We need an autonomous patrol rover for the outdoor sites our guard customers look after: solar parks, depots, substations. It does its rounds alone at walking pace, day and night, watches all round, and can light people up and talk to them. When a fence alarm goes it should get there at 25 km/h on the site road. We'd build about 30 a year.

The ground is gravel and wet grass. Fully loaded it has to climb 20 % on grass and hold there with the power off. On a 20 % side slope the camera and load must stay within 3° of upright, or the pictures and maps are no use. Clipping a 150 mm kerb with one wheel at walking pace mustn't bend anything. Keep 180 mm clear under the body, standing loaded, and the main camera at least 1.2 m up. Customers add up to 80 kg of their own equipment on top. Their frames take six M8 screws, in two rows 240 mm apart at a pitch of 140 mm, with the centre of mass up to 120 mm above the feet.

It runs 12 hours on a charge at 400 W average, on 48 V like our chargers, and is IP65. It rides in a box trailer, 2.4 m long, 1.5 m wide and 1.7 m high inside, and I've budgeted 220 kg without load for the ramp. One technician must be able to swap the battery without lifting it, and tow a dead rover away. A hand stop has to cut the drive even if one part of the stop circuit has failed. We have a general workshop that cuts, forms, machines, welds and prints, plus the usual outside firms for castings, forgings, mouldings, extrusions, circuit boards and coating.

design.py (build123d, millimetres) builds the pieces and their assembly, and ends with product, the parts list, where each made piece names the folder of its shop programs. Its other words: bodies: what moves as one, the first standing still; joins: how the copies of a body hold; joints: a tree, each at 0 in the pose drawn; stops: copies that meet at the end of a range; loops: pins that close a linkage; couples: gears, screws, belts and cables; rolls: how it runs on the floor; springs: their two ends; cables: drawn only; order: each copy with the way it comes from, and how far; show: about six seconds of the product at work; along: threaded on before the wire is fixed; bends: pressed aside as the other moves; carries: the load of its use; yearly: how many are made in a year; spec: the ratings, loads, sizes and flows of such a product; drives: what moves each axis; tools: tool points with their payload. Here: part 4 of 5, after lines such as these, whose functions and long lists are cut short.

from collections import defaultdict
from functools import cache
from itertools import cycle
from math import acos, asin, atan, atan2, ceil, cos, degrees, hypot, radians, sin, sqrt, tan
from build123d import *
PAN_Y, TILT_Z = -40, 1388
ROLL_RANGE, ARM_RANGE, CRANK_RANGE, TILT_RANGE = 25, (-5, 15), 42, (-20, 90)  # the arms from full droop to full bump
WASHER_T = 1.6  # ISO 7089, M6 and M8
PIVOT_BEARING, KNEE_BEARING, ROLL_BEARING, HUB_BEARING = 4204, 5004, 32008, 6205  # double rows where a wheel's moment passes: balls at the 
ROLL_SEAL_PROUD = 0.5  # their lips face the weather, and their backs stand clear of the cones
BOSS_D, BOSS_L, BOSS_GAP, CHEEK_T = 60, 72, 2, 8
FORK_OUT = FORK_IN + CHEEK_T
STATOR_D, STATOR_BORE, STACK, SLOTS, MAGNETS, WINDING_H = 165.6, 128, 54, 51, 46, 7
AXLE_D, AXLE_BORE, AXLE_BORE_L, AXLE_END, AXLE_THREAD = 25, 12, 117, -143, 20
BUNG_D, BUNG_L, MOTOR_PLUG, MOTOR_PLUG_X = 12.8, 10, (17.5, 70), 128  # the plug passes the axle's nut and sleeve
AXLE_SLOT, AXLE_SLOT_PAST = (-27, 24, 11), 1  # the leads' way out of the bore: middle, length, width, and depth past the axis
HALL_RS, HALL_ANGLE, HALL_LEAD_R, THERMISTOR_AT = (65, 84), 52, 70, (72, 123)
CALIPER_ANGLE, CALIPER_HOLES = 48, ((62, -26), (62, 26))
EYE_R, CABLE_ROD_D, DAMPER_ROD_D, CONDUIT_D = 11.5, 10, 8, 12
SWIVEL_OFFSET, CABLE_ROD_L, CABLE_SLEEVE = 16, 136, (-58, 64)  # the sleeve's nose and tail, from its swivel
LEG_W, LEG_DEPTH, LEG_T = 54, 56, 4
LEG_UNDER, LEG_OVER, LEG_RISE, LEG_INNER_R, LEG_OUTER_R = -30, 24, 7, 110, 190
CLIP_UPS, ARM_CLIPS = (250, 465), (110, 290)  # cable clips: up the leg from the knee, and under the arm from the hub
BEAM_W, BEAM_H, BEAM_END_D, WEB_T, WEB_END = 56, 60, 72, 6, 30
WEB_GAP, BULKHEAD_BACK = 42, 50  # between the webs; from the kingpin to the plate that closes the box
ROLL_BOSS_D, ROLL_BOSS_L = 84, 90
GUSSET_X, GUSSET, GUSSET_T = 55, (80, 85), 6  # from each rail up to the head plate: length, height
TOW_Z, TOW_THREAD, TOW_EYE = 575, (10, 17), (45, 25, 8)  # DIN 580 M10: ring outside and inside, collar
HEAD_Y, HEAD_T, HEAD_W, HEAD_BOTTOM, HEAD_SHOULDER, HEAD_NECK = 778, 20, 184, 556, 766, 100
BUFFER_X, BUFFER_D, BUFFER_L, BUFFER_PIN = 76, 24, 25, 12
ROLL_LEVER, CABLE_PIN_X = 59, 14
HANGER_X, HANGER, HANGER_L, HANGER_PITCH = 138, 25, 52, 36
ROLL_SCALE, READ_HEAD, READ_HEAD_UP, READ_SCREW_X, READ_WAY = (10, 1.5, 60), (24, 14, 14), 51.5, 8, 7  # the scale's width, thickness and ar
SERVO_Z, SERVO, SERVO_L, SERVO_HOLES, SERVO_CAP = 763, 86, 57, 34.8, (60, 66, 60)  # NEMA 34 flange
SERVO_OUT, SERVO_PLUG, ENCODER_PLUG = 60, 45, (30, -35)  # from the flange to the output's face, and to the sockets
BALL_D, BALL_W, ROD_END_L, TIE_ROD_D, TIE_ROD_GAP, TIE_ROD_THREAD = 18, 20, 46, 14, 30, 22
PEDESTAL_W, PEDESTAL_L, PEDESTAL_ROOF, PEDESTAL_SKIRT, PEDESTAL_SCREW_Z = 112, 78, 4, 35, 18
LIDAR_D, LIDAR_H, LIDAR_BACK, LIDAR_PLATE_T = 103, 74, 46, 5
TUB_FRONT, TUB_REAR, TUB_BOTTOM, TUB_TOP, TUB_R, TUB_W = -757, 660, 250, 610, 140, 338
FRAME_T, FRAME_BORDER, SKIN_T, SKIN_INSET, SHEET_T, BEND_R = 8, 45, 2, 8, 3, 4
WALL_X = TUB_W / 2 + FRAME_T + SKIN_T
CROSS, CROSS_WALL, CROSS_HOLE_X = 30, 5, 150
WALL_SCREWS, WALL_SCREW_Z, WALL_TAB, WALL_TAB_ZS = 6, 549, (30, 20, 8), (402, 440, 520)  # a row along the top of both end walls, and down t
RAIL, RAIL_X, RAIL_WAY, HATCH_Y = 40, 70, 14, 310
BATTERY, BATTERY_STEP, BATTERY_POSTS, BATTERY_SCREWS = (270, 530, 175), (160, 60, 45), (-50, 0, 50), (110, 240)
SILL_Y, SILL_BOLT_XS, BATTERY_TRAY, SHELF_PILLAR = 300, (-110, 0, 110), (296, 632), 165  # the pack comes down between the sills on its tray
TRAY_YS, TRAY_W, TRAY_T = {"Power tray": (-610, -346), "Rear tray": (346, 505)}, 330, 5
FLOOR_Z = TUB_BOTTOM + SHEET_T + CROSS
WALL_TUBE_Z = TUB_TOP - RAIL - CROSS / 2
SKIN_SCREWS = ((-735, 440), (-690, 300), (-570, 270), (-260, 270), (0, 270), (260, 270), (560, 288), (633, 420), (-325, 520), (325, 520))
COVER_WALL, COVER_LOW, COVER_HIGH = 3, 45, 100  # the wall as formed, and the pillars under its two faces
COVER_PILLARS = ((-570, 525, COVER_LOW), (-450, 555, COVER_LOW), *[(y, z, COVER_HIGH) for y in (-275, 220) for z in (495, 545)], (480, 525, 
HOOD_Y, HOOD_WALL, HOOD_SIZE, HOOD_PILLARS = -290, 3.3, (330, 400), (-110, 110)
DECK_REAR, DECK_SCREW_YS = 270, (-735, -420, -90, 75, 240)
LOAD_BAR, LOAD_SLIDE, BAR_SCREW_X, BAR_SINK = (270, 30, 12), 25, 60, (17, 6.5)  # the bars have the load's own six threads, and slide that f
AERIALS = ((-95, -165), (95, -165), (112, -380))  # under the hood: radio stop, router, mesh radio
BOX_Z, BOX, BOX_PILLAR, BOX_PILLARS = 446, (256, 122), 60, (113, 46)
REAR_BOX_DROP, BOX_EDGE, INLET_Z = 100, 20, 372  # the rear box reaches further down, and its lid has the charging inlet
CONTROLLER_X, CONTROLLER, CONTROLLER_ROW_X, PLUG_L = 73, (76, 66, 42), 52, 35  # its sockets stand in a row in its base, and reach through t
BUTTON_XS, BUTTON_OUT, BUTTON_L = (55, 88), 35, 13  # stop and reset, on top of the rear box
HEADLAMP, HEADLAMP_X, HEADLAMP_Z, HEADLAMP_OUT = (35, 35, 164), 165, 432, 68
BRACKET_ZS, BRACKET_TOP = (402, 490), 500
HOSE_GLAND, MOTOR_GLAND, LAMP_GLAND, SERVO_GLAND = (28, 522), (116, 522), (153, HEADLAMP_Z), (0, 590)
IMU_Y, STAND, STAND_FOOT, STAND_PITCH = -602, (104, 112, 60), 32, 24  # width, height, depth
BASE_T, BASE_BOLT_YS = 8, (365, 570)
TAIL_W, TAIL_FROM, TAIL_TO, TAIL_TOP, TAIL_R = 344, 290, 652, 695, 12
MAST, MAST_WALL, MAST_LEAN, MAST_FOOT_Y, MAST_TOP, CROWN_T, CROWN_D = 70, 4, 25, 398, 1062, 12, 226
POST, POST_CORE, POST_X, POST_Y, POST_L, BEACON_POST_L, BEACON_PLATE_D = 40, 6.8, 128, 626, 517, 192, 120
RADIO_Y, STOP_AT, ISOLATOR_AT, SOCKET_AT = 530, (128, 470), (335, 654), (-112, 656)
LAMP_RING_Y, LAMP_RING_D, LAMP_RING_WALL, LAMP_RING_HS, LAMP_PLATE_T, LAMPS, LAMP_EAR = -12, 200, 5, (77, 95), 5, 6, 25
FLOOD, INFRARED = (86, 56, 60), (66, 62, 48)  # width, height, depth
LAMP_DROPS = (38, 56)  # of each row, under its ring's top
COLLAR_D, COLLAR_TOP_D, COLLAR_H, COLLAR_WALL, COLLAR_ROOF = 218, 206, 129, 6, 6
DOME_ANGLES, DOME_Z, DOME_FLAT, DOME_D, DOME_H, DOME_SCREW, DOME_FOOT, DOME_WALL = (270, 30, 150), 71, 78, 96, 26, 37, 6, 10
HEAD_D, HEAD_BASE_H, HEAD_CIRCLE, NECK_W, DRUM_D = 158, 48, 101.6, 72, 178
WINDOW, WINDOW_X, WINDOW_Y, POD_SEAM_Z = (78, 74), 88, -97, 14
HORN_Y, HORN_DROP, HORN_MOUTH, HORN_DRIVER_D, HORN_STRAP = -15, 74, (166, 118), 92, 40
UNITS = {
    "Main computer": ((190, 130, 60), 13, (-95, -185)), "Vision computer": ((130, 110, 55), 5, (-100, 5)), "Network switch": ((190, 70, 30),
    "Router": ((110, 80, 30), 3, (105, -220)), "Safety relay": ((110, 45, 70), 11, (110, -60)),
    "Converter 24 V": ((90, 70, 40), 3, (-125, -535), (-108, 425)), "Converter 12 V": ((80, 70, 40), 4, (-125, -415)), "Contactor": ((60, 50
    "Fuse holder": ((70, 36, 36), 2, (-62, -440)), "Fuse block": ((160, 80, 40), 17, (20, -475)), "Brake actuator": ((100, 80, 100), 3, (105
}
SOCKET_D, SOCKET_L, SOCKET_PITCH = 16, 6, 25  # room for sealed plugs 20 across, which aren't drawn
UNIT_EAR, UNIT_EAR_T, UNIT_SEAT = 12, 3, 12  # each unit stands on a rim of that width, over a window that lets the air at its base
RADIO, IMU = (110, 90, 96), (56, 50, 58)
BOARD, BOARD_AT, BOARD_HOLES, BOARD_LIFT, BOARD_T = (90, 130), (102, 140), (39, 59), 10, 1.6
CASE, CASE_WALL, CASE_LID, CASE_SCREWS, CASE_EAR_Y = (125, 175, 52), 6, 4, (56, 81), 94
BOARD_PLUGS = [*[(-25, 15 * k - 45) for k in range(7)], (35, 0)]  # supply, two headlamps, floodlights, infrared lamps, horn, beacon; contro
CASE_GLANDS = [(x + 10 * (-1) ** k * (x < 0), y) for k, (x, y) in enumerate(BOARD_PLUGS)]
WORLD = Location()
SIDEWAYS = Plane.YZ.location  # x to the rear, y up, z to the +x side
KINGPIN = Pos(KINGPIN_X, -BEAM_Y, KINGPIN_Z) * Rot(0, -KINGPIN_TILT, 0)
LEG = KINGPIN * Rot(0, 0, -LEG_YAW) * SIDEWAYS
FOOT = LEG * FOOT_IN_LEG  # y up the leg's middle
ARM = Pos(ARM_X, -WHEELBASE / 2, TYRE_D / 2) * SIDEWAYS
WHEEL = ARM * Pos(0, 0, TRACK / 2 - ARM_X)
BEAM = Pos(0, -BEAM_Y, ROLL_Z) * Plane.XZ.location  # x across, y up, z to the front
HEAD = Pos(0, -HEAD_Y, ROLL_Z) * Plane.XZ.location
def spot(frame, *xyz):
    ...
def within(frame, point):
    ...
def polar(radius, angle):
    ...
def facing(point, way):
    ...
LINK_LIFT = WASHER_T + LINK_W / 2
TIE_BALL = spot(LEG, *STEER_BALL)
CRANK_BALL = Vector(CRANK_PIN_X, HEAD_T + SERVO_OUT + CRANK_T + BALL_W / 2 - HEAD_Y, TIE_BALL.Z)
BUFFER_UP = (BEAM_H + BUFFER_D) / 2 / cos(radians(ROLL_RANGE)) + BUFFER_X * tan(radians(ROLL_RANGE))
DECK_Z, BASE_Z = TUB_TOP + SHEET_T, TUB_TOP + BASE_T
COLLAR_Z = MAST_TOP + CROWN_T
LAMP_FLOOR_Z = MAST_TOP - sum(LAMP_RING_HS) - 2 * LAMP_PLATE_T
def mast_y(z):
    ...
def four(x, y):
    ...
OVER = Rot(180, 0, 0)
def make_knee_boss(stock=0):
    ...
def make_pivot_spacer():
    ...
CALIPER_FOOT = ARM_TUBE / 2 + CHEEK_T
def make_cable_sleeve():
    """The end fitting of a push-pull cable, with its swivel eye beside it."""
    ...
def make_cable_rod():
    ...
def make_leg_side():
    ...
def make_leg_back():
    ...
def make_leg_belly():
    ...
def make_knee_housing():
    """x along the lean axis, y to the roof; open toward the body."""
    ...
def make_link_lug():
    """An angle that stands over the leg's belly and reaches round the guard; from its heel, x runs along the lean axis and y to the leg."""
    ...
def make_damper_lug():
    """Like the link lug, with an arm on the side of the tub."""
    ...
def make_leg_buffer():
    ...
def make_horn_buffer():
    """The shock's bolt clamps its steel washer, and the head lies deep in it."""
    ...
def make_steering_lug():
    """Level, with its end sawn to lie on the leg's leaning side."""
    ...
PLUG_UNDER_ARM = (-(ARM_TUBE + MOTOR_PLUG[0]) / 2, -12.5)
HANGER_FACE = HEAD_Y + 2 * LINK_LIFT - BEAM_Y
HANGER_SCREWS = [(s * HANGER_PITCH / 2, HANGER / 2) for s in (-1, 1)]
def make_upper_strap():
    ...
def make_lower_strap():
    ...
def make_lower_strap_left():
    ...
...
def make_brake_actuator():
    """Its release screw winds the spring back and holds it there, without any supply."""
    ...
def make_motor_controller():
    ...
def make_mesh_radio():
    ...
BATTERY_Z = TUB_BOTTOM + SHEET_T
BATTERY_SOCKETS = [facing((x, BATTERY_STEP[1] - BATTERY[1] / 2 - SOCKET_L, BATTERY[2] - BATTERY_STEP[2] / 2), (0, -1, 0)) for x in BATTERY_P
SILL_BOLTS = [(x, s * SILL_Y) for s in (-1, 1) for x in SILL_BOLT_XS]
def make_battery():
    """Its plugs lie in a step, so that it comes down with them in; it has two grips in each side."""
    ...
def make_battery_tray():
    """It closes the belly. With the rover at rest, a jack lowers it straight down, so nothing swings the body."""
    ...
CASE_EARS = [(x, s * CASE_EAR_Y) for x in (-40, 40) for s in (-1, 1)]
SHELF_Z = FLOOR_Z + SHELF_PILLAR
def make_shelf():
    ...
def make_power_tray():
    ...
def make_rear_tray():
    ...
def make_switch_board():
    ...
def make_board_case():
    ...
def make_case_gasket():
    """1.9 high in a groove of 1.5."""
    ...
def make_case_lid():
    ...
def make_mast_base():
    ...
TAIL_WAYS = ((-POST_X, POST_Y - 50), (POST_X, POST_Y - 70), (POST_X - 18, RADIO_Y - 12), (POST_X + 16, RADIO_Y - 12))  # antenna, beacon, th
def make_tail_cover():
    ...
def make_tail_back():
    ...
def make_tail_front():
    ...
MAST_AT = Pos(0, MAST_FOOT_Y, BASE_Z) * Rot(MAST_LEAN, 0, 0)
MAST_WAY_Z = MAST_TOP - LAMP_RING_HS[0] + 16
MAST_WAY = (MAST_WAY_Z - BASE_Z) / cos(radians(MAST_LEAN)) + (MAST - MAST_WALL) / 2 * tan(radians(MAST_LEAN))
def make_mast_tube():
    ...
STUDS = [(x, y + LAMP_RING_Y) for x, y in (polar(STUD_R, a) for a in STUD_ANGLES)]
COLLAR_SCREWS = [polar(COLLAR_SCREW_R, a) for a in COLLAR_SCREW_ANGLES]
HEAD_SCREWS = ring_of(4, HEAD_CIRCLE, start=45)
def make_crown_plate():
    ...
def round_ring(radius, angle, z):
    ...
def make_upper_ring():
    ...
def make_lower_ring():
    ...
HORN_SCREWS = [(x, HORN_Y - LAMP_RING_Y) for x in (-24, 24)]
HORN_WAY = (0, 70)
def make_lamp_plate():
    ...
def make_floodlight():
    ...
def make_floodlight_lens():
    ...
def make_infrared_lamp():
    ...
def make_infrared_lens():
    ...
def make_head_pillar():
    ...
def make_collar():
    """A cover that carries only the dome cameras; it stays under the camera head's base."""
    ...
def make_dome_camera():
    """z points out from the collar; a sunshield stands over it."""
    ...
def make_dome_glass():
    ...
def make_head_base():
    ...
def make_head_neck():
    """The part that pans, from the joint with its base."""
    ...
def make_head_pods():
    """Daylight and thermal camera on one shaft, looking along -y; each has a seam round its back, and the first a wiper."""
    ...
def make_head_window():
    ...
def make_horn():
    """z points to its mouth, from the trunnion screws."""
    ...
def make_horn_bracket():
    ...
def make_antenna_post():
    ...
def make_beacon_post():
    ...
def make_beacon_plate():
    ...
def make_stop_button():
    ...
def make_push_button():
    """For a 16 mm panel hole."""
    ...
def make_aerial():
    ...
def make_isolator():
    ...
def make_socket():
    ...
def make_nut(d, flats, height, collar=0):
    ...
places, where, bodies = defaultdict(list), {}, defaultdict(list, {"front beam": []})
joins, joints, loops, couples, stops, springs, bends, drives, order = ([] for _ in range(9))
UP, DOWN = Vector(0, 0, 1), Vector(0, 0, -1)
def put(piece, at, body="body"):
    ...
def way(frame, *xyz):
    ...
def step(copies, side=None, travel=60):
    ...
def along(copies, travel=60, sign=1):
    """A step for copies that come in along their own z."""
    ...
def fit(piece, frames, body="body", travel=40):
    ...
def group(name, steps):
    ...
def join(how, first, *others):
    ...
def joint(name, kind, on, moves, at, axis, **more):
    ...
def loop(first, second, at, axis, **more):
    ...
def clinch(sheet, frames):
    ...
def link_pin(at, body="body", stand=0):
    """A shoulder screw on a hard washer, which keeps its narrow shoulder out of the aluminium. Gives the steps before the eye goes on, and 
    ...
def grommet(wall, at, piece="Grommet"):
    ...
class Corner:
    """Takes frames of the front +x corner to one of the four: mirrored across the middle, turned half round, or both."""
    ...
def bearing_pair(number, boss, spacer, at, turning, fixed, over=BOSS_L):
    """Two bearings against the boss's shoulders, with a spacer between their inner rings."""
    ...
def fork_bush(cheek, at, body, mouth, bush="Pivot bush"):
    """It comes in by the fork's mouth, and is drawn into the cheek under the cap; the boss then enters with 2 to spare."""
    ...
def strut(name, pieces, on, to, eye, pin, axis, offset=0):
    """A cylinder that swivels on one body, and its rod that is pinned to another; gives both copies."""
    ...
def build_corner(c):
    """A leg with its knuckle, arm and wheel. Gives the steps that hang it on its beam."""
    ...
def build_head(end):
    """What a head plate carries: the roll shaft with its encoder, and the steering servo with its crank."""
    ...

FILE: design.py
def build_end(end):
    """A crossbeam with its two corners, its tie rods and the body's ends of the lean cables."""
    turn, beam, roll, crank = Corner(end, 1).turn, f"{end} beam", f"{end} roll", f"{end} steering"
    corners, head, at = [Corner(end, 1), Corner(end, -1)], turn * HEAD, turn * BEAM
    out = way(head, 0, 0, 1)

    axle = head * Pos(0, 0, BOSS_GAP + ROLL_BOSS_L / 2)
    boss = put("Roll boss", axle, beam)
    steps, tops, bushes = [step(boss)], [], []
    for c in corners:
        straps = [put("Upper strap", c.at(BEAM, True), beam), put("Lower strap" if c.hand > 0 else "Lower strap left", c.at(BEAM, True), beam)]
        webs = [put("Beam web", c.at(BEAM * Pos(0, 0, s * (WEB_GAP + WEB_T) / 2), True), beam) for s in (-1, 1)]
        bulkhead = put("Beam bulkhead", c.at(KINGPIN * Pos(-BULKHEAD_BACK, 0) * Rot(0, -90, 0)), beam)
        tops.append(straps[0])
        plates = [put("Cheek plate", c.at(KINGPIN * side * Pos(0, 0, FORK_OUT)), beam) for side in (WORLD, OVER)]
        for cheek, plate in zip(straps, plates):
            join("weld", cheek, plate)
        bushes.append(fork_bush(straps[1], c.at(KINGPIN), beam, c.way(KINGPIN, 1, 0, 0), "Kingpin bush"))
        join("press", plates[1], *bushes[-1]["put"])
        join("weld", boss, *straps, *webs)
        for web in webs:
            join("weld", web, *straps)
        join("weld", bulkhead, *straps, *webs)
        steps += [step(webs, c.way(BEAM, 1, 0, 0), 30), along(bulkhead, 40, -1), step(straps[0], UP), step(straps[1], DOWN), *[along(plate) for plate in plates]]
    scale = put("Roll scale", head * Pos(0, 0, READ_HEAD[2] - ROLL_SCALE[0]), beam)
    join("glue", boss, scale)
    seals = [put("Roll seal", side * Pos(0, 0, ROLL_BOSS_L / 2 + ROLL_SEAL_PROUD) * OVER, beam) for side in (axle, axle * OVER)]
    join("press", boss, *seals)
    steps += [*bearing_pair(ROLL_BEARING, boss, "Roll spacer", axle, beam, "body", ROLL_STACK), *[along(seal, 15, -1) for seal in seals], *bushes, step(scale, UP, 20)]
    welded_beam = group(beam, steps)
    joint(roll, "hinge", *((beam, "body") if end == "front" else ("body", beam)), axle.position, -out, range=[-ROLL_RANGE, ROLL_RANGE], after={crank: 0}, holds_by="load")

    buffers = [put("Roll buffer", head * Pos(c.hand * BUFFER_X, BUFFER_UP)) for c in corners]
    stops.extend({"joint": roll, "at": c.way(WORLD, ROLL_RANGE, 0, 0).X, "between": pair} for c, *pair in zip(corners, tops, buffers))
    ends = []
    for c in corners:
        swivel, pin = c.spot(BEAM, HANGER_X, HANGER_PIN - BEAM_H / 2, HANGER_FACE - LINK_LIFT), c.spot(BEAM, CABLE_PIN_X, -ROLL_LEVER, HANGER_FACE - LINK_LIFT)
        pair = strut(f"{c.name} roll cable", ("Cable sleeve", "Cable rod"), beam, "body", swivel, pin, out, -c.hand * SWIVEL_OFFSET)
        hanger = at * Pos(c.hand * HANGER_X, -BEAM_H / 2, HANGER_FACE)
        on_hanger, on_body = link_pin(facing(swivel + out * LINK_LIFT, -out), beam), link_pin(facing(pin - out * LINK_LIFT, out))
        fitted = group(f"{c.name} hanger", [step(put("Cable hanger", hanger * Rot(0, 0, 180), beam)), *on_hanger[0], step(pair, -out, 30), on_hanger[1]])
        ends += [*on_body[0], step(fitted, out, 60), fit("Cap screw M6x35", [hanger * facing((x, -HANGER, z), (0, -1, 0)) for x, z in HANGER_SCREWS], beam, 40), on_body[1]]
        couples.append({"follows": f"{c.name} lean cable rod", "drive": f"{c.name} roll cable rod", "ratio": -1, "cable": True})
    steps = [along(buffers, 20), fit("Stop pin", [where[buffer] for buffer in buffers], travel=45), step(welded_beam, out, 120), fit("Roll washer", [axle * Pos(0, 0, ROLL_STACK / 2)]), fit("Lock nut M12", [axle * Pos(0, 0, ROLL_STACK / 2 + ROLL_WASHER_T)]), *ends]

    screws = []
    for c in corners:
        steps += build_corner(c)
        rod, inner, outer = f"{c.name} tie rod", c.spot(WORLD, CRANK_BALL), c.spot(WORLD, TIE_BALL)
        across = (outer - inner).normalized()
        parts = [step(put("Tie rod", facing(inner + across * TIE_ROD_GAP, across), rod))]
        for ball, line, bolt, body in ((inner, across, -out, crank), (outer, -across, UP, f"{c.name} leg")):
            eye = Plane(ball, line, line.cross(bolt).cross(line)).location
            fitted = group(f"{rod} end {len(parts)}", [step([put("Rod end", eye, rod), put("Rod end ball", facing(ball, bolt), body)]), step(put("Thin nut M8", facing(ball + line * TIE_ROD_GAP, -line), rod), line, 30)])
            parts.append(step(fitted, -line, 25))
            screws.append(fit("Cap screw M8x30", [facing(ball + bolt * BALL_W / 2, bolt)], body, 32))
        steps += [{"put": [group(rod, parts)], "path": [list(UP * 8), list(-out * 21), list(-across * 25), list(UP * 160)]}]
        joint(rod, "ball", crank, rod, inner, across)
        loop(rod, f"{c.name} leg", outer, UP, type="ball")

    hood = head * Pos(0, SERVO_UP)
    edge = hood * Pos(0, SERVO_TOP) * Rot(-90, 0, 0)
    plate, pins = put("Lidar plate", edge), [put(pin, edge * Pos(*at, LIDAR_PLATE_T) * OVER) for pin, at in zip(PIN_PAIR, PLATE_PINS)]
    parts = [step(plate), along(pins, 15, -1)]
    if end == "front":
        seat = edge * Pos(0, LIDAR_BACK, LIDAR_PLATE_T)
        pins += [put(pin, seat * Pos(*at, -LIDAR_PLATE_T)) for pin, at in zip(PIN_PAIR, LIDAR_DOWELS)]
        parts += [along(pins[2:], 15), step([put("Lidar", seat), put("Lidar window", seat * Pos(0, 0, 26 + (LIDAR_H - 33) / 2))], UP, 20), fit("Button screw M6x12", [seat * Pos(0, 0, -LIDAR_PLATE_T) * OVER])]
    join("press", plate, *pins)
    return steps + screws + [step(put("Pedestal", hood), UP, 120), *[fit("Button screw M4x12", [hood * facing((s * PEDESTAL_W / 2, PEDESTAL_SCREW_Z, -HEAD_T / 2), (s, 0, 0))], travel=15) for s in (-1, 1)],
                             step(group(f"{end} lidar plate", parts), UP), fit("Cap screw M5x14", [edge * Pos(*at, LIDAR_PLATE_T) for at in PLATE_SCREWS], travel=100)]


def mount_unit(piece, size, at, screw="Cap screw M5x8"):
    return [fit(piece, [at], travel=30), fit(screw, [at * Pos(x, 0, UNIT_EAR_T) for x in ears(size)], travel=15)]


def mount_units(plate, z):
    return [s for name, size, (x, y) in units_on(plate) for s in mount_unit(name, size, Pos(x, y, z + TRAY_T) * Rot(0, 0, 90 if x <= 0 else -90))]


def build_frame():
    sides = [put("Side frame", Pos(s * (TUB_W + FRAME_T) / 2, 0) * SIDEWAYS) for s in (-1, 1)]
    wall_ys = (TUB_FRONT + SHEET_T + CROSS / 2, TUB_REAR - SHEET_T - CROSS / 2)
    floor = [put("Cross tube", Pos(0, y, FLOOR_Z - CROSS / 2)) for y in FLOOR_TUBE_YS] + [put("Sill", Pos(0, s * SILL_Y, FLOOR_Z - CROSS / 2)) for s in (-1, 1)]
    high = [put("Wall tube", Pos(0, y, WALL_TUBE_Z) * Rot(90, 0, 0)) for y in wall_ys]
    hatch = [put("Cross tube", Pos(0, s * (HATCH_Y + CROSS / 2), WALL_TUBE_Z)) for s in (-1, 1)]
    tabs = [[put("Wall tab", WALLS[1] * Pos(s * CROSS_HOLE_X, z, -SHEET_T) * Rot(0, 0, 180 * (s < 0))) for z in WALL_TAB_ZS] for s in (1, -1)]
    for side, own in zip(sides, tabs):
        join("weld", side, *floor, *high, *hatch, *own)
    steps = [step(sides[0]), step(floor + high + hatch + tabs[0] + tabs[1], (1, 0, 0), 30), step(sides[1], (1, 0, 0), 30)]
    for k, turn in enumerate((WORLD, Rot(0, 0, 180))):
        rails = [put("Rail", turn * Rot(0, 0, 180) * Pos(s * RAIL_X, HATCH_Y, TUB_TOP - RAIL / 2)) for s in (-1, 1)]
        plate = put("Head plate", turn * HEAD)
        gussets = [put("Head gusset", turn * Pos(-s * GUSSET_X, HEAD_T - HEAD_Y, TUB_TOP) * SIDEWAYS) for s in (-1, 1)]
        for rail, gusset in zip(rails, gussets):
            join("weld", rail, high[k], hatch[k], plate)
            join("weld", gusset, rail, plate)
        steps += [step(rails, UP), along(plate), step(gussets, UP, 20)]
    return steps


def build_inside():
    steps = []
    for name, ys in TRAY_YS.items():
        tray = group(name.lower(), [step(put(name, Pos(0, 0, FLOOR_Z))), *mount_units(name, FLOOR_Z)])
        steps += [{"put": [tray], "path": [[0, 0, 10], [0, -sum(ys) / 2, 0], [0, 0, 400]]}, fit("Cap screw M5x10", [Pos(s * CROSS_HOLE_X, y, FLOOR_Z + TRAY_T) for s in (-1, 1) for y in ys], travel=340)]
    at = Pos(*BOARD_AT, SHELF_Z + TRAY_T)
    lid, ways = at * Pos(0, 0, CASE[2]), [at * Pos(*way_in, CASE[2] + CASE_LID) for way_in in CASE_GLANDS]
    lidded = group("case lid", [step(put("Case lid", lid)), fit("Gland M12", ways), fit("Gland nut M12", [way_in * OVER * Pos(0, 0, CASE_LID) for way_in in ways], travel=15)])
    shelf = group("shelf", [step(put("Shelf", Pos(0, 0, SHELF_Z))), *mount_units("Shelf", SHELF_Z), fit("Board case", [at]), fit("Cap screw M5x8", [at * Pos(*ear, UNIT_EAR_T) for ear in CASE_EARS], travel=70),
                            fit("Switch board", [at * Pos(0, 0, BOARD_LIFT)], travel=60), fit("Button screw M3x6", [at * Pos(*hole, BOARD_LIFT + BOARD_T) for hole in four(*BOARD_HOLES)], travel=60),
                            fit("Case gasket", [lid * Pos(0, 0, -1.5)]), step(lidded, UP), fit("Button screw M4x12", [lid * Pos(*hole, CASE_LID) for hole in four(*CASE_SCREWS)])])
    corners = four(CROSS_HOLE_X, SILL_Y)
    return steps + [fit("Shelf pillar", [Pos(*at, FLOOR_Z) for at in corners]), step(shelf, UP, 250), fit("Cap screw M5x14", [Pos(*at, SHELF_Z + TRAY_T) for at in corners])]


def build_battery():
    """It goes in last, from below. On a low jack it passes lengthwise under the belly, between the wheels."""
    seat = Pos(0, 0, BATTERY_Z)
    under = [[seat * Pos(*at, -TRAY_T) * OVER for at in spots] for spots in (four(*BATTERY_SCREWS), SILL_BOLTS)]
    pack = group("battery", [step(put("Battery tray", seat)), fit("Battery", [seat]), fit("Button screw M8x20", under[0])])
    return [{"put": [pack], "path": [[0, 0, -BATTERY[2] - 15], [0, -1100, 0]]}, fit("Button screw M8x20", under[1])]


def panel_mount(piece, at):
    return [fit(piece, [at]), {"put": [put("Panel nut", at * OVER * Pos(0, 0, SHEET_T))], "path": [list(way(at, 0, 0, -28)), list(DOWN * 100)]}]


def glands(frames, travel=100):
    return [fit("Gland M16", frames), fit("Gland nut M16", [at * OVER * Pos(0, 0, SHEET_T) for at in frames], travel=travel)]


def build_mast():
    base, tube, cover, crown = put("Mast base", Pos(0, 0, TUB_TOP)), put("Mast tube", MAST_AT), put("Tail cover", WORLD), put("Crown plate", Pos(0, 0, MAST_TOP))
    walls = [Pos(0, TAIL_FROM + SHEET_T / 2) * Plane.XZ.location, Pos(0, TAIL_TO - SHEET_T / 2) * Rot(0, 0, 180) * Plane.XZ.location]
    ends = [put(piece, at) for piece, at in zip(("Tail front", "Tail back"), walls)]
    join("weld", tube, base, cover, crown)
    join("weld", base, cover, *ends)
    join("weld", cover, *ends)
    steps = [step(base), step(ends, UP), step(tube, way(MAST_AT, 0, 0, 1), 120), step(cover, way(MAST_AT, 0, 0, 1), 520), step(crown, UP), clinch(cover, [Pos(0, RADIO_Y + y, TAIL_TOP - SHEET_T) * OVER for y in ears(RADIO)])]
    for piece, at in (("Stop button", Pos(*STOP_AT, TAIL_TOP)), ("Isolator", facing((-TAIL_W / 2, *ISOLATOR_AT), (-1, 0, 0))), ("Socket", walls[0] * Pos(*SOCKET_AT, SHEET_T / 2))):
        steps += panel_mount(piece, at)
    steps += [*glands([Pos(*at, TAIL_TOP) for at in TAIL_WAYS]), grommet(tube, MAST_AT * facing((0, -MAST / 2, MAST_WAY), (0, -1, 0)))]
    feet = [Pos(s * POST_X, POST_Y, BASE_Z) for s in (-1, 1)]
    steps += [fit("Antenna post", feet[:1], travel=90), fit("Beacon post", feet[1:], travel=90), fit("Cap screw M8x25", [at * OVER * Pos(0, 0, BASE_T) for at in feet]),
              *mount_unit("Mesh radio", RADIO, Pos(0, RADIO_Y, TAIL_TOP) * Rot(0, 0, 90), "Cap screw M5x10")]

    at = Pos(0, PAN_Y, COLLAR_Z)
    collar, inserts = put("Collar", at), [put("Insert", at * Pos(p) * OVER) for p in COLLAR_SCREWS]
    parts = [step(collar), along(inserts, 20)]
    for angle in DOME_ANGLES:
        flat = at * round_ring(DOME_FLAT, angle, DOME_Z)
        screws = [flat * Pos(x, 0) for x in (-DOME_SCREW, DOME_SCREW)]
        inserts += [put("Insert M4", screw) for screw in screws]
        parts += [along(inserts[-2:]), along([put("Dome camera", flat), put("Dome glass", flat * Pos(0, 0, DOME_H))]), fit("Cap screw M4x14", [screw * Pos(0, 0, DOME_FOOT) for screw in screws])]
    join("press", collar, *inserts)  # knurled, and melted in
    top, tilt = at * Pos(0, 0, COLLAR_H), Pos(0, PAN_Y, TILT_Z)
    head = [put("Head base", top), put("Head neck", top * Pos(0, 0, HEAD_BASE_H), "pan"), put("Head pods", tilt, "tilt")]
    head += [put("Head window", tilt * Pos(s * WINDOW_X, WINDOW_Y + 4, 4) * Plane.XZ.location, "tilt") for s in (-1, 1)]
    joint("pan", "hinge", "body", "pan", top.position, UP)
    joint("tilt", "hinge", "pan", "tilt", tilt.position, (-1, 0, 0), range=list(TILT_RANGE))
    drives.extend({"joint": name, "by": by, "rated": 3, "peak": 5, "speed": 70} for name, by in (("pan", head[:2]), ("tilt", head[1:3])))
    under = Pos(0, PAN_Y, MAST_TOP)
    steps += [step(group("collar", parts), UP), fit("Cap screw M6x25", [under * Pos(p) * OVER for p in COLLAR_SCREWS]), fit("Head pillar", [at * p * Pos(0, 0, COLLAR_H / 2) for p in HEAD_SCREWS], travel=140),
              step(head, UP, 30), fit("Washer M8", [under * p * OVER for p in HEAD_SCREWS], travel=20), fit("Cap screw M8x160", [under * p * OVER * Pos(0, 0, WASHER_T) for p in HEAD_SCREWS], travel=170),
              along([put("Stud", Pos(*p, COLLAR_Z)) for p in STUDS], 20, -1)]

    z = MAST_TOP
    for row, (ring, lamp, lens, size) in enumerate((("Upper ring", "Floodlight", "Floodlight lens", FLOOD), ("Lower ring", "Infrared lamp", "Infrared lens", INFRARED))):
        at = Pos(0, LAMP_RING_Y, z)
        wall = put(ring, at)
        parts = [step(wall)] + ([] if row else [grommet(wall, at * round_ring(0, 90, MAST_WAY_Z - MAST_TOP), "Ring grommet")])
        for k in range(LAMPS):
            face = at * round_ring(0, 360 * k / LAMPS, -LAMP_DROPS[row])
            parts.append(along([put(lamp, face), put(lens, face * Pos(0, 0, LAMP_RING_D / 2 + size[2] - 6))], 20))
            parts += [fit("Button screw M4x8", [face * Rot(0, s * LAMP_EAR, 0) * Pos(0, 0, LAMP_RING_D / 2 + 3)], travel=12) for s in (-1, 1)]
        z -= LAMP_RING_HS[row] + LAMP_PLATE_T
        floor = Pos(0, LAMP_RING_Y, z + LAMP_PLATE_T)
        plate = put("Lamp plate", floor)
        steps += [step(group(ring.lower(), parts), DOWN, 200), step(plate, DOWN, 120), grommet(plate, floor * Pos(*HORN_WAY, -LAMP_PLATE_T) * OVER)]
    horn = Pos(0, HORN_Y, LAMP_FLOOR_Z - HORN_DROP) * Plane.XZ.location
    steps += [fit("Lock nut M6", [Pos(*p, LAMP_FLOOR_Z) * OVER for p in STUDS], travel=20), step(put("Horn bracket", Pos(0, HORN_Y, LAMP_FLOOR_Z)), DOWN, 20),
              fit("Button screw M5x8", [Pos(x, HORN_Y, LAMP_FLOOR_Z - SHEET_T) * OVER for x, _ in HORN_SCREWS], travel=15), step(put("Horn", horn), DOWN, 80),
              *[fit("Button screw M6x12", [horn * facing((s * (HORN_DRIVER_D / 2 + SHEET_T), 0, 0), (s, 0, 0))], travel=15) for s in (-1, 1)]]
    return [step(group("mast", steps), UP, 100), fit("Cap screw M8x16", [Pos(s * RAIL_X, y, TUB_TOP - CROSS_WALL) * OVER for s in (-1, 1) for y in BASE_BOLT_YS], travel=55)]


def build_tub():
    belly = put("Belly", WORLD)
    parts = [step(belly)]
    for wall, ways, pillars, more in zip(WALLS, WALL_GLANDS, LID_PILLARS, (BRACKET_SCREWS, [])):
        nuts = [(x, BOX_Z + z) for x, z in pillars + BOX_SCREWS] + more
        parts += [clinch(belly, [wall * Pos(*at, -SHEET_T) * OVER for at in nuts]), *glands([wall * Pos(at) for at in ways])]
    high = WALLS[1] * Pos(SERVO_GLAND)
    steps = [step(group("belly", parts), DOWN, 400), fit("Button screw M5x12", [Pos(s * CROSS_HOLE_X, y, TUB_BOTTOM) * OVER for y in FLOOR_TUBE_YS for s in (-1, 1)]),
             fit("Gland M16", [high]), {"put": [put("Gland nut M16", high * OVER * Pos(0, 0, SHEET_T))], "path": [[0, -70, 0], [0, 0, -100], [300, 0, 0]]}]
    for wall, end, fixings, upper, low in zip(WALLS, ("Front", "Rear"), WALL_FIXINGS, LID_PILLARS, ([], LOW_PILLARS)):
        box, pillars = wall * Pos(0, BOX_Z), upper + low
        face = box * Pos(0, 0, SHEET_T + BOX_PILLAR)
        tray, lid = put(f"{end} box", box), put(f"{end} lid", face)
        if low:
            inlet = face * Pos(0, INLET_Z - BOX_Z)
            tray = group("rear box", [step(tray), clinch(tray, [box * Pos(at) * OVER for at in low])])
            lid = group("rear lid", [step(lid), fit("Socket", [inlet * Pos(0, 0, SHEET_T)]), fit("Panel nut", [inlet * OVER])])
        out = way(wall, 0, 0, 1)
        steps += [fit("Button screw M5x12", [wall * Pos(at) for at in fixings]), step(tray, out), fit("Box pillar", [box * Pos(*at, SHEET_T) for at in pillars], travel=80)]
        for s in (-1, 1):
            steps += mount_unit("Motor controller", CONTROLLER, box * Pos(s * CONTROLLER_X, 0, SHEET_T) * Rot(0, 0, -s * 90), "Cap screw M5x14")
        for piece, at in zip(("Red button", "Blue button"), BUTTONS * bool(low)):
            steps += [fit(piece, [box * at], travel=18), {"put": [put("Panel nut M16", box * at * OVER * Pos(0, 0, SHEET_T))], "path": [list(DOWN * BUTTON_L), list(out * 60)]}]
        steps += [step(lid, out), fit("Button screw M5x10", [face * Pos(*at, SHEET_T) for at in pillars])]
    for s, piece in ((1, "Headlamp bracket"), (-1, "Headlamp bracket right")):
        steps += [fit(piece, [WALLS[0]]), fit("Button screw M5x12", [WALLS[0] * Pos(s * CROSS_HOLE_X, z, SHEET_T) for z in BRACKET_ZS]), fit("Headlamp", [WALLS[0] * Pos(s * HEADLAMP_X, HEADLAMP_Z, HEADLAMP_OUT)]),
                  fit("Cap screw M5x10", [WALLS[0] * facing((s * BRACKET_OUT, z, HEADLAMP_OUT), (s, 0, 0)) for z in LAMP_SCREW_ZS])]
    return steps


def build_deck():
    deck, pillars = put("Deck", Pos(0, 0, TUB_TOP)), [Pos(0, HOOD_Y + y, DECK_Z) for y in HOOD_PILLARS]
    beams = [put("Deck beam", Pos(0, y, TUB_TOP)) for y in DECK_BEAM_YS]
    join("weld", deck, *beams)
    parts = [step(deck), step(beams, DOWN), clinch(deck, [Pos(0, HOOD_Y + y, TUB_TOP) * OVER for y in HOOD_PILLARS]), *glands([Pos(*at, DECK_Z) for at in DECK_WAYS[2:]]),
             *[s for at in AERIALS for s in panel_mount("Aerial", Pos(*at, DECK_Z))], fit("Short pillar", pillars), fit("Hood", [Pos(0, HOOD_Y, DECK_Z)]), fit("Button screw M5x10", [at * Pos(0, 0, COVER_LOW + HOOD_WALL) for at in pillars])]
    seats = [Pos(s * BAR_SCREW_X, y, DECK_Z + LOAD_BAR[2] - BAR_SINK[1]) for y in DECK_BEAM_YS for s in (-1, 1)]
    parts += [fit("Load bar", [Pos(0, y, DECK_Z) for y in DECK_BEAM_YS]), fit("Washer M8", seats, travel=20), fit("Button screw M8x25", [at * Pos(0, 0, WASHER_T) for at in seats])]
    return [step(group("deck", parts), UP, 250), fit("Button screw M4x12", [Pos(s * (TUB_W + FRAME_T) / 2, y, DECK_Z) for s in (-1, 1) for y in DECK_SCREW_YS])]


def build_head_glands():
    """They go in once the roll shaft and the servo are there, from the rear between the gussets."""
    ways, nuts = glands([Pos(*at, DECK_Z) for at in DECK_WAYS[:2]], 400)
    return [{"put": ways["put"], "path": [[0, 0, 12], [0, 80, 0], [0, 0, 250]]}, nuts]


def build_top():
    plate = Pos(POST_X, POST_Y, BASE_Z + BEACON_POST_L)
    beacon = plate * Pos(0, 0, SHEET_T)
    tow_eye = put("Tow eye", Pos(0, HEAD_Y - HEAD_T, TOW_Z) * Plane.XZ.location)  # stowed behind the rear head plate; it fits the outer face of either
    stand, top = put("Sensor stand", Pos(0, IMU_Y, DECK_Z)), DECK_Z + STAND[1]
    parts = [step(stand), clinch(stand, [Pos(x, IMU_Y, top - SHEET_T) * OVER for x in ears(IMU)]), *mount_unit("Inertial unit", IMU, Pos(0, IMU_Y, top) * Rot(0, 0, 180), "Cap screw M5x10")]
    return [step(group("sensor stand", parts), UP, 200), fit("Cap screw M5x14", [Pos(x, IMU_Y + y, DECK_Z + SHEET_T) for x, y in STAND_SCREWS]),
            fit("Antenna", [Pos(-POST_X, POST_Y, BASE_Z + POST_L)]), fit("Beacon plate", [plate]), step([put("Beacon foot", beacon), put("Beacon lens", beacon * Pos(0, 0, 22))], UP, 30),
            {"put": [tow_eye], "path": [[0, -20, 0], [0, 0, -35], [260, 0, 0]]}]


def build_sides():
    steps = []
    for s, sheet, piece in ((1, "Side skin left", "Side cover"), (-1, "Side skin", "Side cover right")):
        skin, out = put(sheet, Pos(s * (WALL_X - SKIN_T / 2), 0) * SIDEWAYS), (s, 0, 0)
        parts = [step(skin), clinch(skin, [facing((s * (WALL_X - SKIN_T), y, z), (-s, 0, 0)) for y, z, _ in COVER_PILLARS])]
        if s > 0:
            plugs = [put("Blanking plug", facing((WALL_X, *at), out)) for at in RELEASES]
            join("snap", skin, *plugs)
            parts.append(along(plugs, 15))
        steps += [step(group(f"{piece.lower()} skin", parts), out), fit("Button screw M5x10", [facing((s * WALL_X, *at), out) for at in SKIN_SCREWS]),
                  along([put("Short pillar" if h == COVER_LOW else "Long pillar", facing((s * WALL_X, y, z), out)) for y, z, h in COVER_PILLARS]),
                  fit(piece, [Plane((s * WALL_X, 0, 0), (0, s, 0), out).location], travel=120), fit("Button screw M5x10", [facing((s * (WALL_X + h + COVER_WALL), y, z), out) for y, z, h in COVER_PILLARS])]
    return steps


tyres = []
main_line = build_frame() + build_inside() + build_deck() + build_head("front") + build_head("rear") + build_head_glands()
main_line += build_mast() + build_tub() + build_sides() + build_end("front") + build_end("rear") + build_top() + build_battery()
order += main_line


# ================================================================ cables
cables = []
POWER_D, MOTOR_D, SUPPLY_D, HOSE_D, LEAD_D, LAMP_LEAD_D = 9, 9, 8, 5, 5, 3.5
SPINE_X, SPINE_Z, SPINE_END = 14, 512, HATCH_Y  # the loom runs lengthwise over the shelf, between the units
lanes = cycle((SPINE_X + 9 * i, SPINE_Z + 9 * j) for j in range(-2, 3) for i in range(-2, 3))
taken = defaultdict(int)


def run(body, d, points, bend=5):
    """Points of a cable that lies along straights on one body, with bends of so many diameters where there is room."""
    points = [Vector(p) for p in points]
    ways = [(b - a).normalized() for a, b in zip(points, points[1:])]
    turns = [0, *[radians(a.get_angle(b)) for a, b in zip(ways, ways[1:])], 0]
    wanted = [bend * d * tan(turn / 2) for turn in turns]
    room = [min(1, (b - a).length / (i + j + 1e-6)) for a, b, i, j in zip(points, points[1:], wanted, wanted[1:])]
    through = [(points[0], ways[0])]
    for k in range(1, len(ways)):
        reach, into, out = wanted[k] * min(room[k - 1], room[k]), ways[k - 1], ways[k]
        middle = [(points[k] + (out - into).normalized() * reach * tan(turns[k] / 4), (into + out).normalized())] if turns[k] > 1 else []
        through += [(points[k] - into * reach, into), *middle, (points[k] + out * reach, out)]
    through.append((points[-1], ways[-1]))
    kept = through[:1] + [now for before, now in zip(through, through[1:-1]) if min((now[0] - before[0]).length, (now[0] - points[-1]).length) > 2] + through[-1:]
    return [[body, list(p), list(heading)] for p, heading in kept]


def cable(d, *runs, finish="black rubber"):
    """Runs are (body, points) or (body, points, bend); between two of them the cable hangs free."""
    cables.append({"d": d, "finish": finish, "through": [point for body, *route in runs for point in run(body, d, *route)]})


def loom(first, second):
    """Joins two ends inside the tub, by the spine if they lie far apart."""
    ya, yb = (max(-SPINE_END, min(SPINE_END, Vector(end[-1]).Y)) for end in (first, second))
    if abs(ya - yb) < 180:
        a, b = Vector(first[-1]), Vector(second[-1])
        crossing = [(SPINE_X, a.Y, a.Z)] if a.X < -80 and b.X == SPINE_X else []
        return [*first, *crossing, *second[::-1]]
    x, z = next(lanes)
    return [*first, *[(x, y if abs(y) == SPINE_END else y + (70 if other > y else -70), z) for y, other in ((ya, yb), (yb, ya))], *second[::-1]]


def wire(d, first, second, **more):
    cable(d, ("body", loom(first, second)), **more)


def plug(name, copy=1):
    """The way out of a unit's next free socket."""
    unit = f"{name}-{copy}"
    at = (where[unit] * sockets(*UNITS[name][:2], on_tray(name))[taken[unit]]).position
    taken[unit] += 1
    return [at, (at.X, at.Y, SPINE_Z - 20 - 9 * (taken[unit] % 3)) if on_tray(name) else (SPINE_X, at.Y, at.Z)]


def board_plug(k):
    board, lid = where["Switch board-1"], where["Case lid-1"]
    over = spot(lid, *CASE_GLANDS[k], 55 + 6 * (k % 2))
    return [spot(board, *BOARD_PLUGS[k], BOARD_T), spot(board, *BOARD_PLUGS[k], 11), spot(lid, *CASE_GLANDS[k], -13), over, (SPINE_X, over.Y, over.Z), (SPINE_X, over.Y, SPINE_Z)]


def battery_post(k):
    """The lead hangs in a loop beyond the sill, which pays out as the pack comes down."""
    at = (where["Battery-1"] * BATTERY_SOCKETS[k]).position
    return [at, *[(at.X, -SILL_Y - y, z) for y, z in ((0, at.Z), (0, FLOOR_Z + 25), (60, FLOOR_Z + 25), (60, SPINE_Z - 40))]]


def below(*points):
    """Goes on from these points, down through the deck or the mast's base."""
    return [*points, (points[-1][0], points[-1][1], SPINE_Z)]


def down_the_mast(k, *points):
    x, z = polar(7 * (k > 0), 60 * k)
    return [*points, (x, LAMP_RING_Y + LAMP_RING_D / 2 + 10, MAST_WAY_Z + z), (x, mast_y(MAST_WAY_Z + z) + z, MAST_WAY_Z + z), (x, mast_y(SPINE_Z) + z, SPINE_Z)]

def wire_corner(c, number):
    wall, leg, arm = WALLS[c.end == "rear"], f"{c.name} leg", f"{c.name} arm"

    def controller(k):
        """From a socket straight into the tub, for the length of its plug and a bend."""
        mouth = -SHEET_T - SOCKET_L
        return [spot(wall, c.hand * CONTROLLER_ROW_X, BOX_Z + SOCKET_PITCH * k, z) for z in (mouth, mouth - PLUG_L - 5 * MOTOR_D)]

    def out_of(gland, reach, up):
        x, z = gland
        return [spot(wall, c.hand * x, z, within(wall, controller(0)[1]).Z), spot(wall, c.hand * x, z, reach), spot(wall, c.hand * 310, z + up, reach)]

    def under_leg(across):
        """Through both clips, and then outward, away from the horn."""
        under = -LEG_DEPTH / 2 - 7.5
        return [c.spot(LEG, 150, LEG_UNDER - 40, across), c.spot(FOOT, under, CLIP_UPS[1] + 45, across), c.spot(FOOT, under, CLIP_UPS[0] - 28, across), c.spot(FOOT, under - 18, CLIP_UPS[0] - 48, across + 14)]

    lead_z, end_z, board_z = AXLE_SLOT[0] + 4, -STACK / 2 - 5, -STACK / 2 - WINDING_H - BOARD_T
    cable(MOTOR_D, ("body", [*controller(1), *out_of(MOTOR_GLAND, 85, 22)]), (leg, under_leg(12.5)),
          (arm, [*[c.spot(ARM, *p) for p in ((380, 22, 80), (368, -27.5, 60), (ARM_CLIPS[1] + 30, -27.5, 16), (ARM_CLIPS[1] - 20, -27.5, 16), (MOTOR_PLUG_X + MOTOR_PLUG[1] + 15, *PLUG_UNDER_ARM), (ARM_CLIPS[0] - 30, *PLUG_UNDER_ARM), (64, -16, -86), (0, 0, -86))],
                 c.spot(WHEEL, 0, 0, AXLE_END + 40), c.spot(WHEEL, 1.4, 0, AXLE_END + 60), c.spot(WHEEL, 1.4, 0, lead_z), c.spot(WHEEL, -34, 0, lead_z), c.spot(WHEEL, -STATOR_BORE / 2 - 2, 0, end_z)], 3.05))
    hub = c.at(WHEEL)
    cable(2.5, (arm, [spot(hub, 0, 3 - HALL_LEAD_R, board_z - 1.5), spot(hub, 0, -48, board_z - 1.5), spot(hub, -40, -8, end_z), spot(hub, -STATOR_BORE / 2 - 1.5, -8, end_z)]), finish="grey rubber")
    cable(1.2, (arm, [spot(hub, *polar(THERMISTOR_AT[0], past - THERMISTOR_AT[1]), board_z - 0.4) for past in (3, 12)]), finish="white plastic")
    banjo = ARM * Rot(0, 0, CALIPER_ANGLE) * Pos(114, 0, CALIPER_FOOT + 10)
    cable(HOSE_D, ("body", loom(plug("Brake actuator", 1 + (c.end == "rear")), out_of(HOSE_GLAND, 98, 42)[::-1])), (leg, under_leg(20.5)), (arm, [c.spot(ARM, 270, 85, 54), c.spot(banjo, 50, 0, 0), c.spot(banjo, 0, 0, 0)]))
    wire(SUPPLY_D, plug("Fuse block"), controller(-1), finish="orange rubber")
    wire(LEAD_D, plug("Main computer"), controller(0), finish="grey rubber")

    tails = [where[f"Cable sleeve-{number + k}"] * Pos(CABLE_SLEEVE[1], -SWIVEL_OFFSET) for k in (0, 2)]
    rods = [where[f"Cable rod-{number + k}"] * Pos(CABLE_ROD_L, 0) for k in (0, 2)]
    cable(CONDUIT_D, (f"{c.name} roll cable rod", [rods[0].position, spot(rods[0], 10, 0, 0)]), (f"{c.name} roll cable", [tails[0].position, spot(tails[0], 75, 0, 0)]),
          (leg, [c.spot(LEG, 135, LEG_UNDER - 48, -4), *[c.spot(FOOT, x - LEG_DEPTH / 2 - 7.5, up, z) for x, up, z in ((0, CLIP_UPS[1] + 70, -16), (0, CLIP_UPS[1] - 32, -16), (0, 362, -42), (30, 318, -44))]], 12),
          (f"{c.name} lean cable", [spot(tails[1], 10, 0, 0), tails[1].position]), (f"{c.name} lean cable rod", [spot(rods[1], 10, 0, 0), rods[1].position]))


def wire_body():
    isolator = [[(-TAIL_W / 2 + 26, ISOLATOR_AT[0] + y, ISOLATOR_AT[1]), (-108, ISOLATOR_AT[0] + y, ISOLATOR_AT[1]), (-108, ISOLATOR_AT[0] + 70 + y, SPINE_Z), (SPINE_X, ISOLATOR_AT[0] + 70 + y, SPINE_Z)] for y in (-5, 5)]
    for first, second in ((battery_post(0), plug("Fuse holder")), (plug("Fuse holder"), isolator[0]), (isolator[1], plug("Fuse block")),
                          (plug("Fuse block"), plug("Contactor")), (plug("Contactor"), plug("Contactor", 2)), (plug("Contactor", 2), plug("Fuse block"))):
        wire(POWER_D, first, second, finish="red rubber")
    wire(POWER_D, battery_post(2), plug("Fuse block"))
    wire(LEAD_D, battery_post(1), plug("Main computer"), finish="grey rubber")
    wire(SUPPLY_D, below(tuple(spot(where["Socket-1"], 0, 0, -26)), tuple(spot(where["Socket-1"], 0, 0, -140))), plug("Fuse block"), finish="orange rubber")
    inlet = [spot(where["Socket-2"], 0, 0, -26), *[spot(WALLS[1], -9, z, out) for z, out in ((INLET_Z, 14), (BOX_Z - SOCKET_PITCH / 2, 14), (BOX_Z - SOCKET_PITCH / 2, -75))]]
    wire(SUPPLY_D, inlet, plug("Fuse block"), finish="orange rubber")
    for source, loads in (("Fuse block", ("Converter 24 V", "Converter 12 V", "Network switch")), ("Converter 24 V", ("Main computer", "Safety relay")), ("Converter 12 V", ("Vision computer", "Router")), ("Main computer", ("Fuse block", "Safety relay")),
                          ("Network switch", ("Main computer", "Vision computer", "Router"))):
        for load in loads:
            wire(LEAD_D, plug(source), plug(load), finish="blue rubber" if source == "Network switch" else "grey rubber")
    for copy in (1, 2):
        for load in ("Contactor", "Contactor", "Brake actuator"):  # coil, mirror contact; release and pressure switch
            wire(LEAD_D, plug("Safety relay"), plug(load, copy), finish="grey rubber")
    red, blue, z = *BUTTON_XS, BOX_Z + BOX[1] / 2 - BUTTON_L + 3
    cable(3, ("body", [spot(WALLS[1], x, z, BUTTON_OUT) for x in (blue - 8, red + 8)]), finish="grey rubber")
    wire(4, [spot(WALLS[1], *p) for p in ((red - 8, z, BUTTON_OUT), (20, z, BUTTON_OUT), (20, BOX_Z, BUTTON_OUT), (20, BOX_Z, -120))], plug("Safety relay"), finish="grey rubber")
    wire(LEAD_D, plug("Fuse block"), plug("Converter 24 V", 2), finish="grey rubber")
    wire(LEAD_D, plug("Converter 24 V", 2), board_plug(0), finish="red rubber")
    wire(LEAD_D, plug("Main computer"), board_plug(7), finish="grey rubber")
    wire(LEAD_D, below((*STOP_AT, TAIL_TOP - 26)), plug("Safety relay"), finish="yellow rubber")

    front, rear = (spot(where[name], 0, -SERVO / 2 - 10, -SERVO_PLUG) for name in ("Servo case-1", "Servo case-2"))
    wire(7, below(tuple(front), (0, front.Y, front.Z - 15), (*DECK_WAYS[0], DECK_Z + 40)), plug("Fuse block"))
    wire(7, [rear, (0, rear.Y, SERVO_GLAND[1]), (0, TUB_REAR - 90, SERVO_GLAND[1]), (0, TUB_REAR - 150, SPINE_Z)], plug("Fuse block"))
    for head in (HEAD, Rot(0, 0, 180) * HEAD):
        x, z = ENCODER_PLUG[0], ENCODER_PLUG[1] - HEAD_T
        cable(4, ("body", [spot(head, *p) for p in ((0, READ_HEAD_UP, 0), (0, READ_HEAD_UP, -42), (0, 12, -42), (x, 12, z), (x, SERVO_UP - SERVO / 2 - 10, z))]))
    inertial = [(where["Inertial unit-1"] * at).position for at in sockets(IMU, 2)]
    for at, gland, unit in zip([spot(where["Lidar-1"], 0, LIDAR_D / 2 + 10, 12), *inertial], DECK_WAYS[1:], ("Network switch", "Main computer", "Converter 12 V")):
        wire(6, below(tuple(at), (*gland, at.Z)), plug(unit))
    for at, gland, end in ((spot(where["Antenna-1"], 0, -28, 10), TAIL_WAYS[0], plug("Main computer")), (spot(where["Beacon foot-1"], 0, -50, 4), TAIL_WAYS[1], board_plug(6))):
        wire(4.5, below(tuple(at), (*gland, at.Z)), end)
    radio = [(where["Mesh radio-1"] * at).position for at in sockets(RADIO, 2)]
    aerials = [[(*at, DECK_Z - 26), (*at, SPINE_Z + 14)] for at in AERIALS]
    for at, gland, end in zip(radio, TAIL_WAYS[2:], (plug("Network switch"), aerials[2])):
        wire(LEAD_D, below(tuple(at), tuple(at + Vector(25, 0, 0)), (*gland, at.Z)), end)
    for aerial, unit in zip(aerials, ("Safety relay", "Router")):
        wire(LEAD_D, aerial, plug(unit))
    for k, s in ((1, 1), (2, -1)):
        wire(LEAD_D, [spot(WALLS[0], s * LAMP_GLAND[0], LAMP_GLAND[1], z) for z in (HEADLAMP_OUT - HEADLAMP[1] / 2, -70)], board_plug(k))

    top = spot(where["Head base-1"], 0, 0, 0)
    wire(SUPPLY_D, down_the_mast(0, top, (0, top.Y, MAST_WAY_Z)), plug("Network switch"))
    for k, angle in enumerate(DOME_ANGLES, 1):
        back, inside = (spot(Pos(0, PAN_Y, COLLAR_Z + DOME_Z), *polar(r, angle)) for r in (DOME_FLAT, 18))
        wire(4.5, down_the_mast(k, back, inside, (inside.X, inside.Y, MAST_WAY_Z + polar(7, 60 * k)[1])), plug("Vision computer"))
    way_up = [(HORN_WAY[0] + x, LAMP_RING_Y + HORN_WAY[1] - 4) for x in (3, -3)]
    for row, lamp in enumerate(("Floodlight", "Infrared lamp")):
        leads = [[[spot(where[f"{lamp}-{(k + 4) % LAMPS + 1}"], 0, y, LAMP_RING_D / 2 - z) for z in (0, 35)] for y in (2, -2)] for k in range(LAMPS)]
        for (_, out), (into, _) in zip(leads, leads[1:]):
            cable(LAMP_LEAD_D, ("body", out + into[::-1]))
        rise = [(*way_up[0], leads[0][0][0].Z), (*way_up[0], MAST_WAY_Z + polar(7, 300)[1])] * row
        wire(LAMP_LEAD_D, down_the_mast(4 + row, *leads[0][0], *rise), board_plug(3 + row))
    horn = spot(where["Horn-1"], 0, 0, -48)
    wire(4, down_the_mast(6, horn, (*way_up[1], horn.Z), (*way_up[1], MAST_WAY_Z)), board_plug(5))
    voice = [(8, way_up[1][1], z) for z in (horn.Z, MAST_WAY_Z + polar(7, 330)[1])]
    wire(2.5, down_the_mast(5.5, spot(where["Horn-1"], 8, 0, -48), *voice), plug("Main computer"), finish="grey rubber")


for end, first in (("front", 1), ("rear", 5)):
    wire_corner(Corner(end, 1), first)
    wire_corner(Corner(end, -1), first + 1)
wire_body()

if __name__ == "__main__":
    assembly = Compound(children=[
        *[at * make_side_frame() for at in places["Side frame"]],  # Side frame
        *[at * make_cross_tube() for at in places["Cross tube"]],  # Cross tube
        *[at * make_sill() for at in places["Sill"]],  # Sill
        *[at * make_rail() for at in places["Rail"]],  # Rail
        *[at * make_head_plate() for at in places["Head plate"]],  # Head plate
        *[at * make_head_gusset() for at in places["Head gusset"]],  # Head gusset
        *[at * make_tow_eye() for at in places["Tow eye"]],  # Tow eye
        *[at * make_wall_tube() for at in places["Wall tube"]],  # Wall tube
        *[at * make_wall_tab() for at in places["Wall tab"]],  # Wall tab
        *[at * make_power_tray() for at in places["Power tray"]],  # Power tray
        *[at * make_rear_tray() for at in places["Rear tray"]],  # Rear tray
        *[at * make_unit("Converter 24 V") for at in places["Converter 24 V"]],  # Converter 24 V
        *[at * make_unit("Converter 12 V") for at in places["Converter 12 V"]],  # Converter 12 V
        *[at * make_unit("Contactor") for at in places["Contactor"]],  # Contactor
        *[at * make_unit("Fuse holder") for at in places["Fuse holder"]],  # Fuse holder
        *[at * make_unit("Fuse block") for at in places["Fuse block"]],  # Fuse block
        *[at * make_brake_actuator() for at in places["Brake actuator"]],  # Brake actuator
        *[at * make_case_lid() for at in places["Case lid"]],  # Case lid
        *[at * make_shelf() for at in places["Shelf"]],  # Shelf
        *[at * make_unit("Main computer") for at in places["Main computer"]],  # Main computer
        *[at * make_unit("Vision computer") for at in places["Vision computer"]],  # Vision computer
        *[at * make_unit("Network switch") for at in places["Network switch"]],  # Network switch
        *[at * make_unit("Router") for at in places["Router"]],  # Router
        *[at * make_unit("Safety relay") for at in places["Safety relay"]],  # Safety relay
        *[at * make_board_case() for at in places["Board case"]],  # Board case
        *[at * make_switch_board() for at in places["Switch board"]],  # Switch board
        *[at * make_case_gasket() for at in places["Case gasket"]],  # Case gasket
        *[at * make_battery() for at in places["Battery"]],  # Battery
        *[at * make_battery_tray() for at in places["Battery tray"]],  # Battery tray
        *[at * make_deck() for at in places["Deck"]],  # Deck
        *[at * make_deck_beam() for at in places["Deck beam"]],  # Deck beam
        *[at * make_load_bar() for at in places["Load bar"]],  # Load bar
        *[at * make_aerial() for at in places["Aerial"]],  # Aerial
        *[at * make_hood() for at in places["Hood"]],  # Hood
        *[at * make_servo_case() for at in places["Servo case"]],  # Servo case
        *[at * make_servo_output() for at in places["Servo output"]],  # Servo output
        *[at * make_roll_shaft() for at in places["Roll shaft"]],  # Roll shaft
        *[at * make_steering_crank() for at in places["Steering crank"]],  # Steering crank
        *[at * make_mast_base() for at in places["Mast base"]],  # Mast base
        *[at * make_mast_tube() for at in places["Mast tube"]],  # Mast tube
        *[at * make_tail_cover() for at in places["Tail cover"]],  # Tail cover
        *[at * make_crown_plate() for at in places["Crown plate"]],  # Crown plate
        *[at * make_tail_front() for at in places["Tail front"]],  # Tail front
        *[at * make_tail_back() for at in places["Tail back"]],  # Tail back
        *[at * make_stop_button() for at in places["Stop button"]],  # Stop button
        *[at * make_isolator() for at in places["Isolator"]],  # Isolator
        *[at * make_socket() for at in places["Socket"]],  # Socket
        *[at * make_antenna_post() for at in places["Antenna post"]],  # Antenna post
        *[at * make_beacon_post() for at in places["Beacon post"]],  # Beacon post
        *[at * make_mesh_radio() for at in places["Mesh radio"]],  # Mesh radio
        *[at * make_collar() for at in places["Collar"]],  # Collar
        *[at * make_head_pillar() for at in places["Head pillar"]],  # Head pillar
        *[at * make_head_base() for at in places["Head base"]],  # Head base
        *[at * make_head_neck() for at in places["Head neck"]],  # Head neck
        *[at * make_head_pods() for at in places["Head pods"]],  # Head pods
        *[at * make_head_window() for at in places["Head window"]],  # Head window
        *[at * make_dome_camera() for at in places["Dome camera"]],  # Dome camera
        *[at * make_dome_glass() for at in places["Dome glass"]],  # Dome glass
        *[at * make_upper_ring() for at in places["Upper ring"]],  # Upper ring
        *[at * make_floodlight() for at in places["Floodlight"]],  # Floodlight
        *[at * make_floodlight_lens() for at in places["Floodlight lens"]],  # Floodlight lens
        *[at * make_lamp_plate() for at in places["Lamp plate"]],  # Lamp plate
        *[at * make_lower_ring() for at in places["Lower ring"]],  # Lower ring
        *[at * make_infrared_lamp() for at in places["Infrared lamp"]],  # Infrared lamp
        *[at * make_infrared_lens() for at in places["Infrared lens"]],  # Infrared lens
        *[at * make_horn_bracket() for at in places["Horn bracket"]],  # Horn bracket
        *[at * make_horn() for at in places["Horn"]],  # Horn
        *[at * make_belly() for at in places["Belly"]],  # Belly
        *[at * make_front_box() for at in places["Front box"]],  # Front box
        *[at * make_front_lid() for at in places["Front lid"]],  # Front lid
        *[at * make_motor_controller() for at in places["Motor controller"]],  # Motor controller
        *[at * make_rear_box() for at in places["Rear box"]],  # Rear box
        *[at * make_rear_lid() for at in places["Rear lid"]],  # Rear lid
        *[at * make_headlamp_bracket() for at in places["Headlamp bracket"]],  # Headlamp bracket
        *[at * make_headlamp() for at in places["Headlamp"]],  # Headlamp
        *[at * make_headlamp_bracket_right() for at in places["Headlamp bracket right"]],  # Headlamp bracket right
        *[at * make_side_skin() for at in places["Side skin"]],  # Side skin
        *[at * make_side_skin_left() for at in places["Side skin left"]],  # Side skin left
        *[at * make_blanking_plug() for at in places["Blanking plug"]],  # Blanking plug
        *[at * make_push_button() for at in places["Red button"]],  # Red button
        *[at * make_push_button() for at in places["Blue button"]],  # Blue button
        *[at * make_nut(16, 19, 3) for at in places["Panel nut M16"]],  # Panel nut M16
        *[at * make_beacon_plate() for at in places["Beacon plate"]],  # Beacon plate
        *[at * make_side_cover() for at in places["Side cover"]],  # Side cover
        *[at * make_side_cover_right() for at in places["Side cover right"]],  # Side cover right
        *[at * make_roll_boss() for at in places["Roll boss"]],  # Roll boss
        *[at * make_upper_strap() for at in places["Upper strap"]],  # Upper strap
        *[at * make_lower_strap() for at in places["Lower strap"]],  # Lower strap
        *[at * make_beam_web() for at in places["Beam web"]],  # Beam web
        *[at * make_cheek_plate() for at in places["Cheek plate"]],  # Cheek plate
        *[at * make_beam_bulkhead() for at in places["Beam bulkhead"]],  # Beam bulkhead
        *[at * make_lower_strap_left() for at in places["Lower strap left"]],  # Lower strap left
        *[at * make_roll_spacer() for at in places["Roll spacer"]],  # Roll spacer
        *[at * make_roll_scale() for at in places["Roll scale"]],  # Roll scale
        *[at * make_roll_encoder() for at in places["Roll encoder"]],  # Roll encoder
        *[at * make_roll_buffer() for at in places["Roll buffer"]],  # Roll buffer
        *[at * make_cable_sleeve() for at in places["Cable sleeve"]],  # Cable sleeve
        *[at * make_cable_rod() for at in places["Cable rod"]],  # Cable rod
        *[at * make_cable_hanger() for at in places["Cable hanger"]],  # Cable hanger
        *[at * make_roll_washer() for at in places["Roll washer"]],  # Roll washer
        *[at * make_knee_boss() for at in places["Leg boss"]],  # Leg boss
        *[at * make_leg_side() for at in places["Leg side"]],  # Leg side
        *[at * make_leg_back() for at in places["Leg back"]],  # Leg back
        *[at * make_leg_belly() for at in places["Leg belly"]],  # Leg belly
        *[at * make_knee_housing() for at in places["Knee housing"]],  # Knee housing
        *[at * make_link_lug() for at in places["Link lug"]],  # Link lug
        *[at * make_damper_lug() for at in places["Damper lug"]],  # Damper lug
        *[at * make_leg_buffer() for at in places["Leg buffer"]],  # Leg buffer
        *[at * make_horn_buffer() for at in places["Horn buffer"]],  # Horn buffer
        *[at * make_steering_lug() for at in places["Steering lug"]],  # Steering lug
        *[at * make_pivot_spacer() for at in places["Pivot spacer"]],  # Pivot spacer
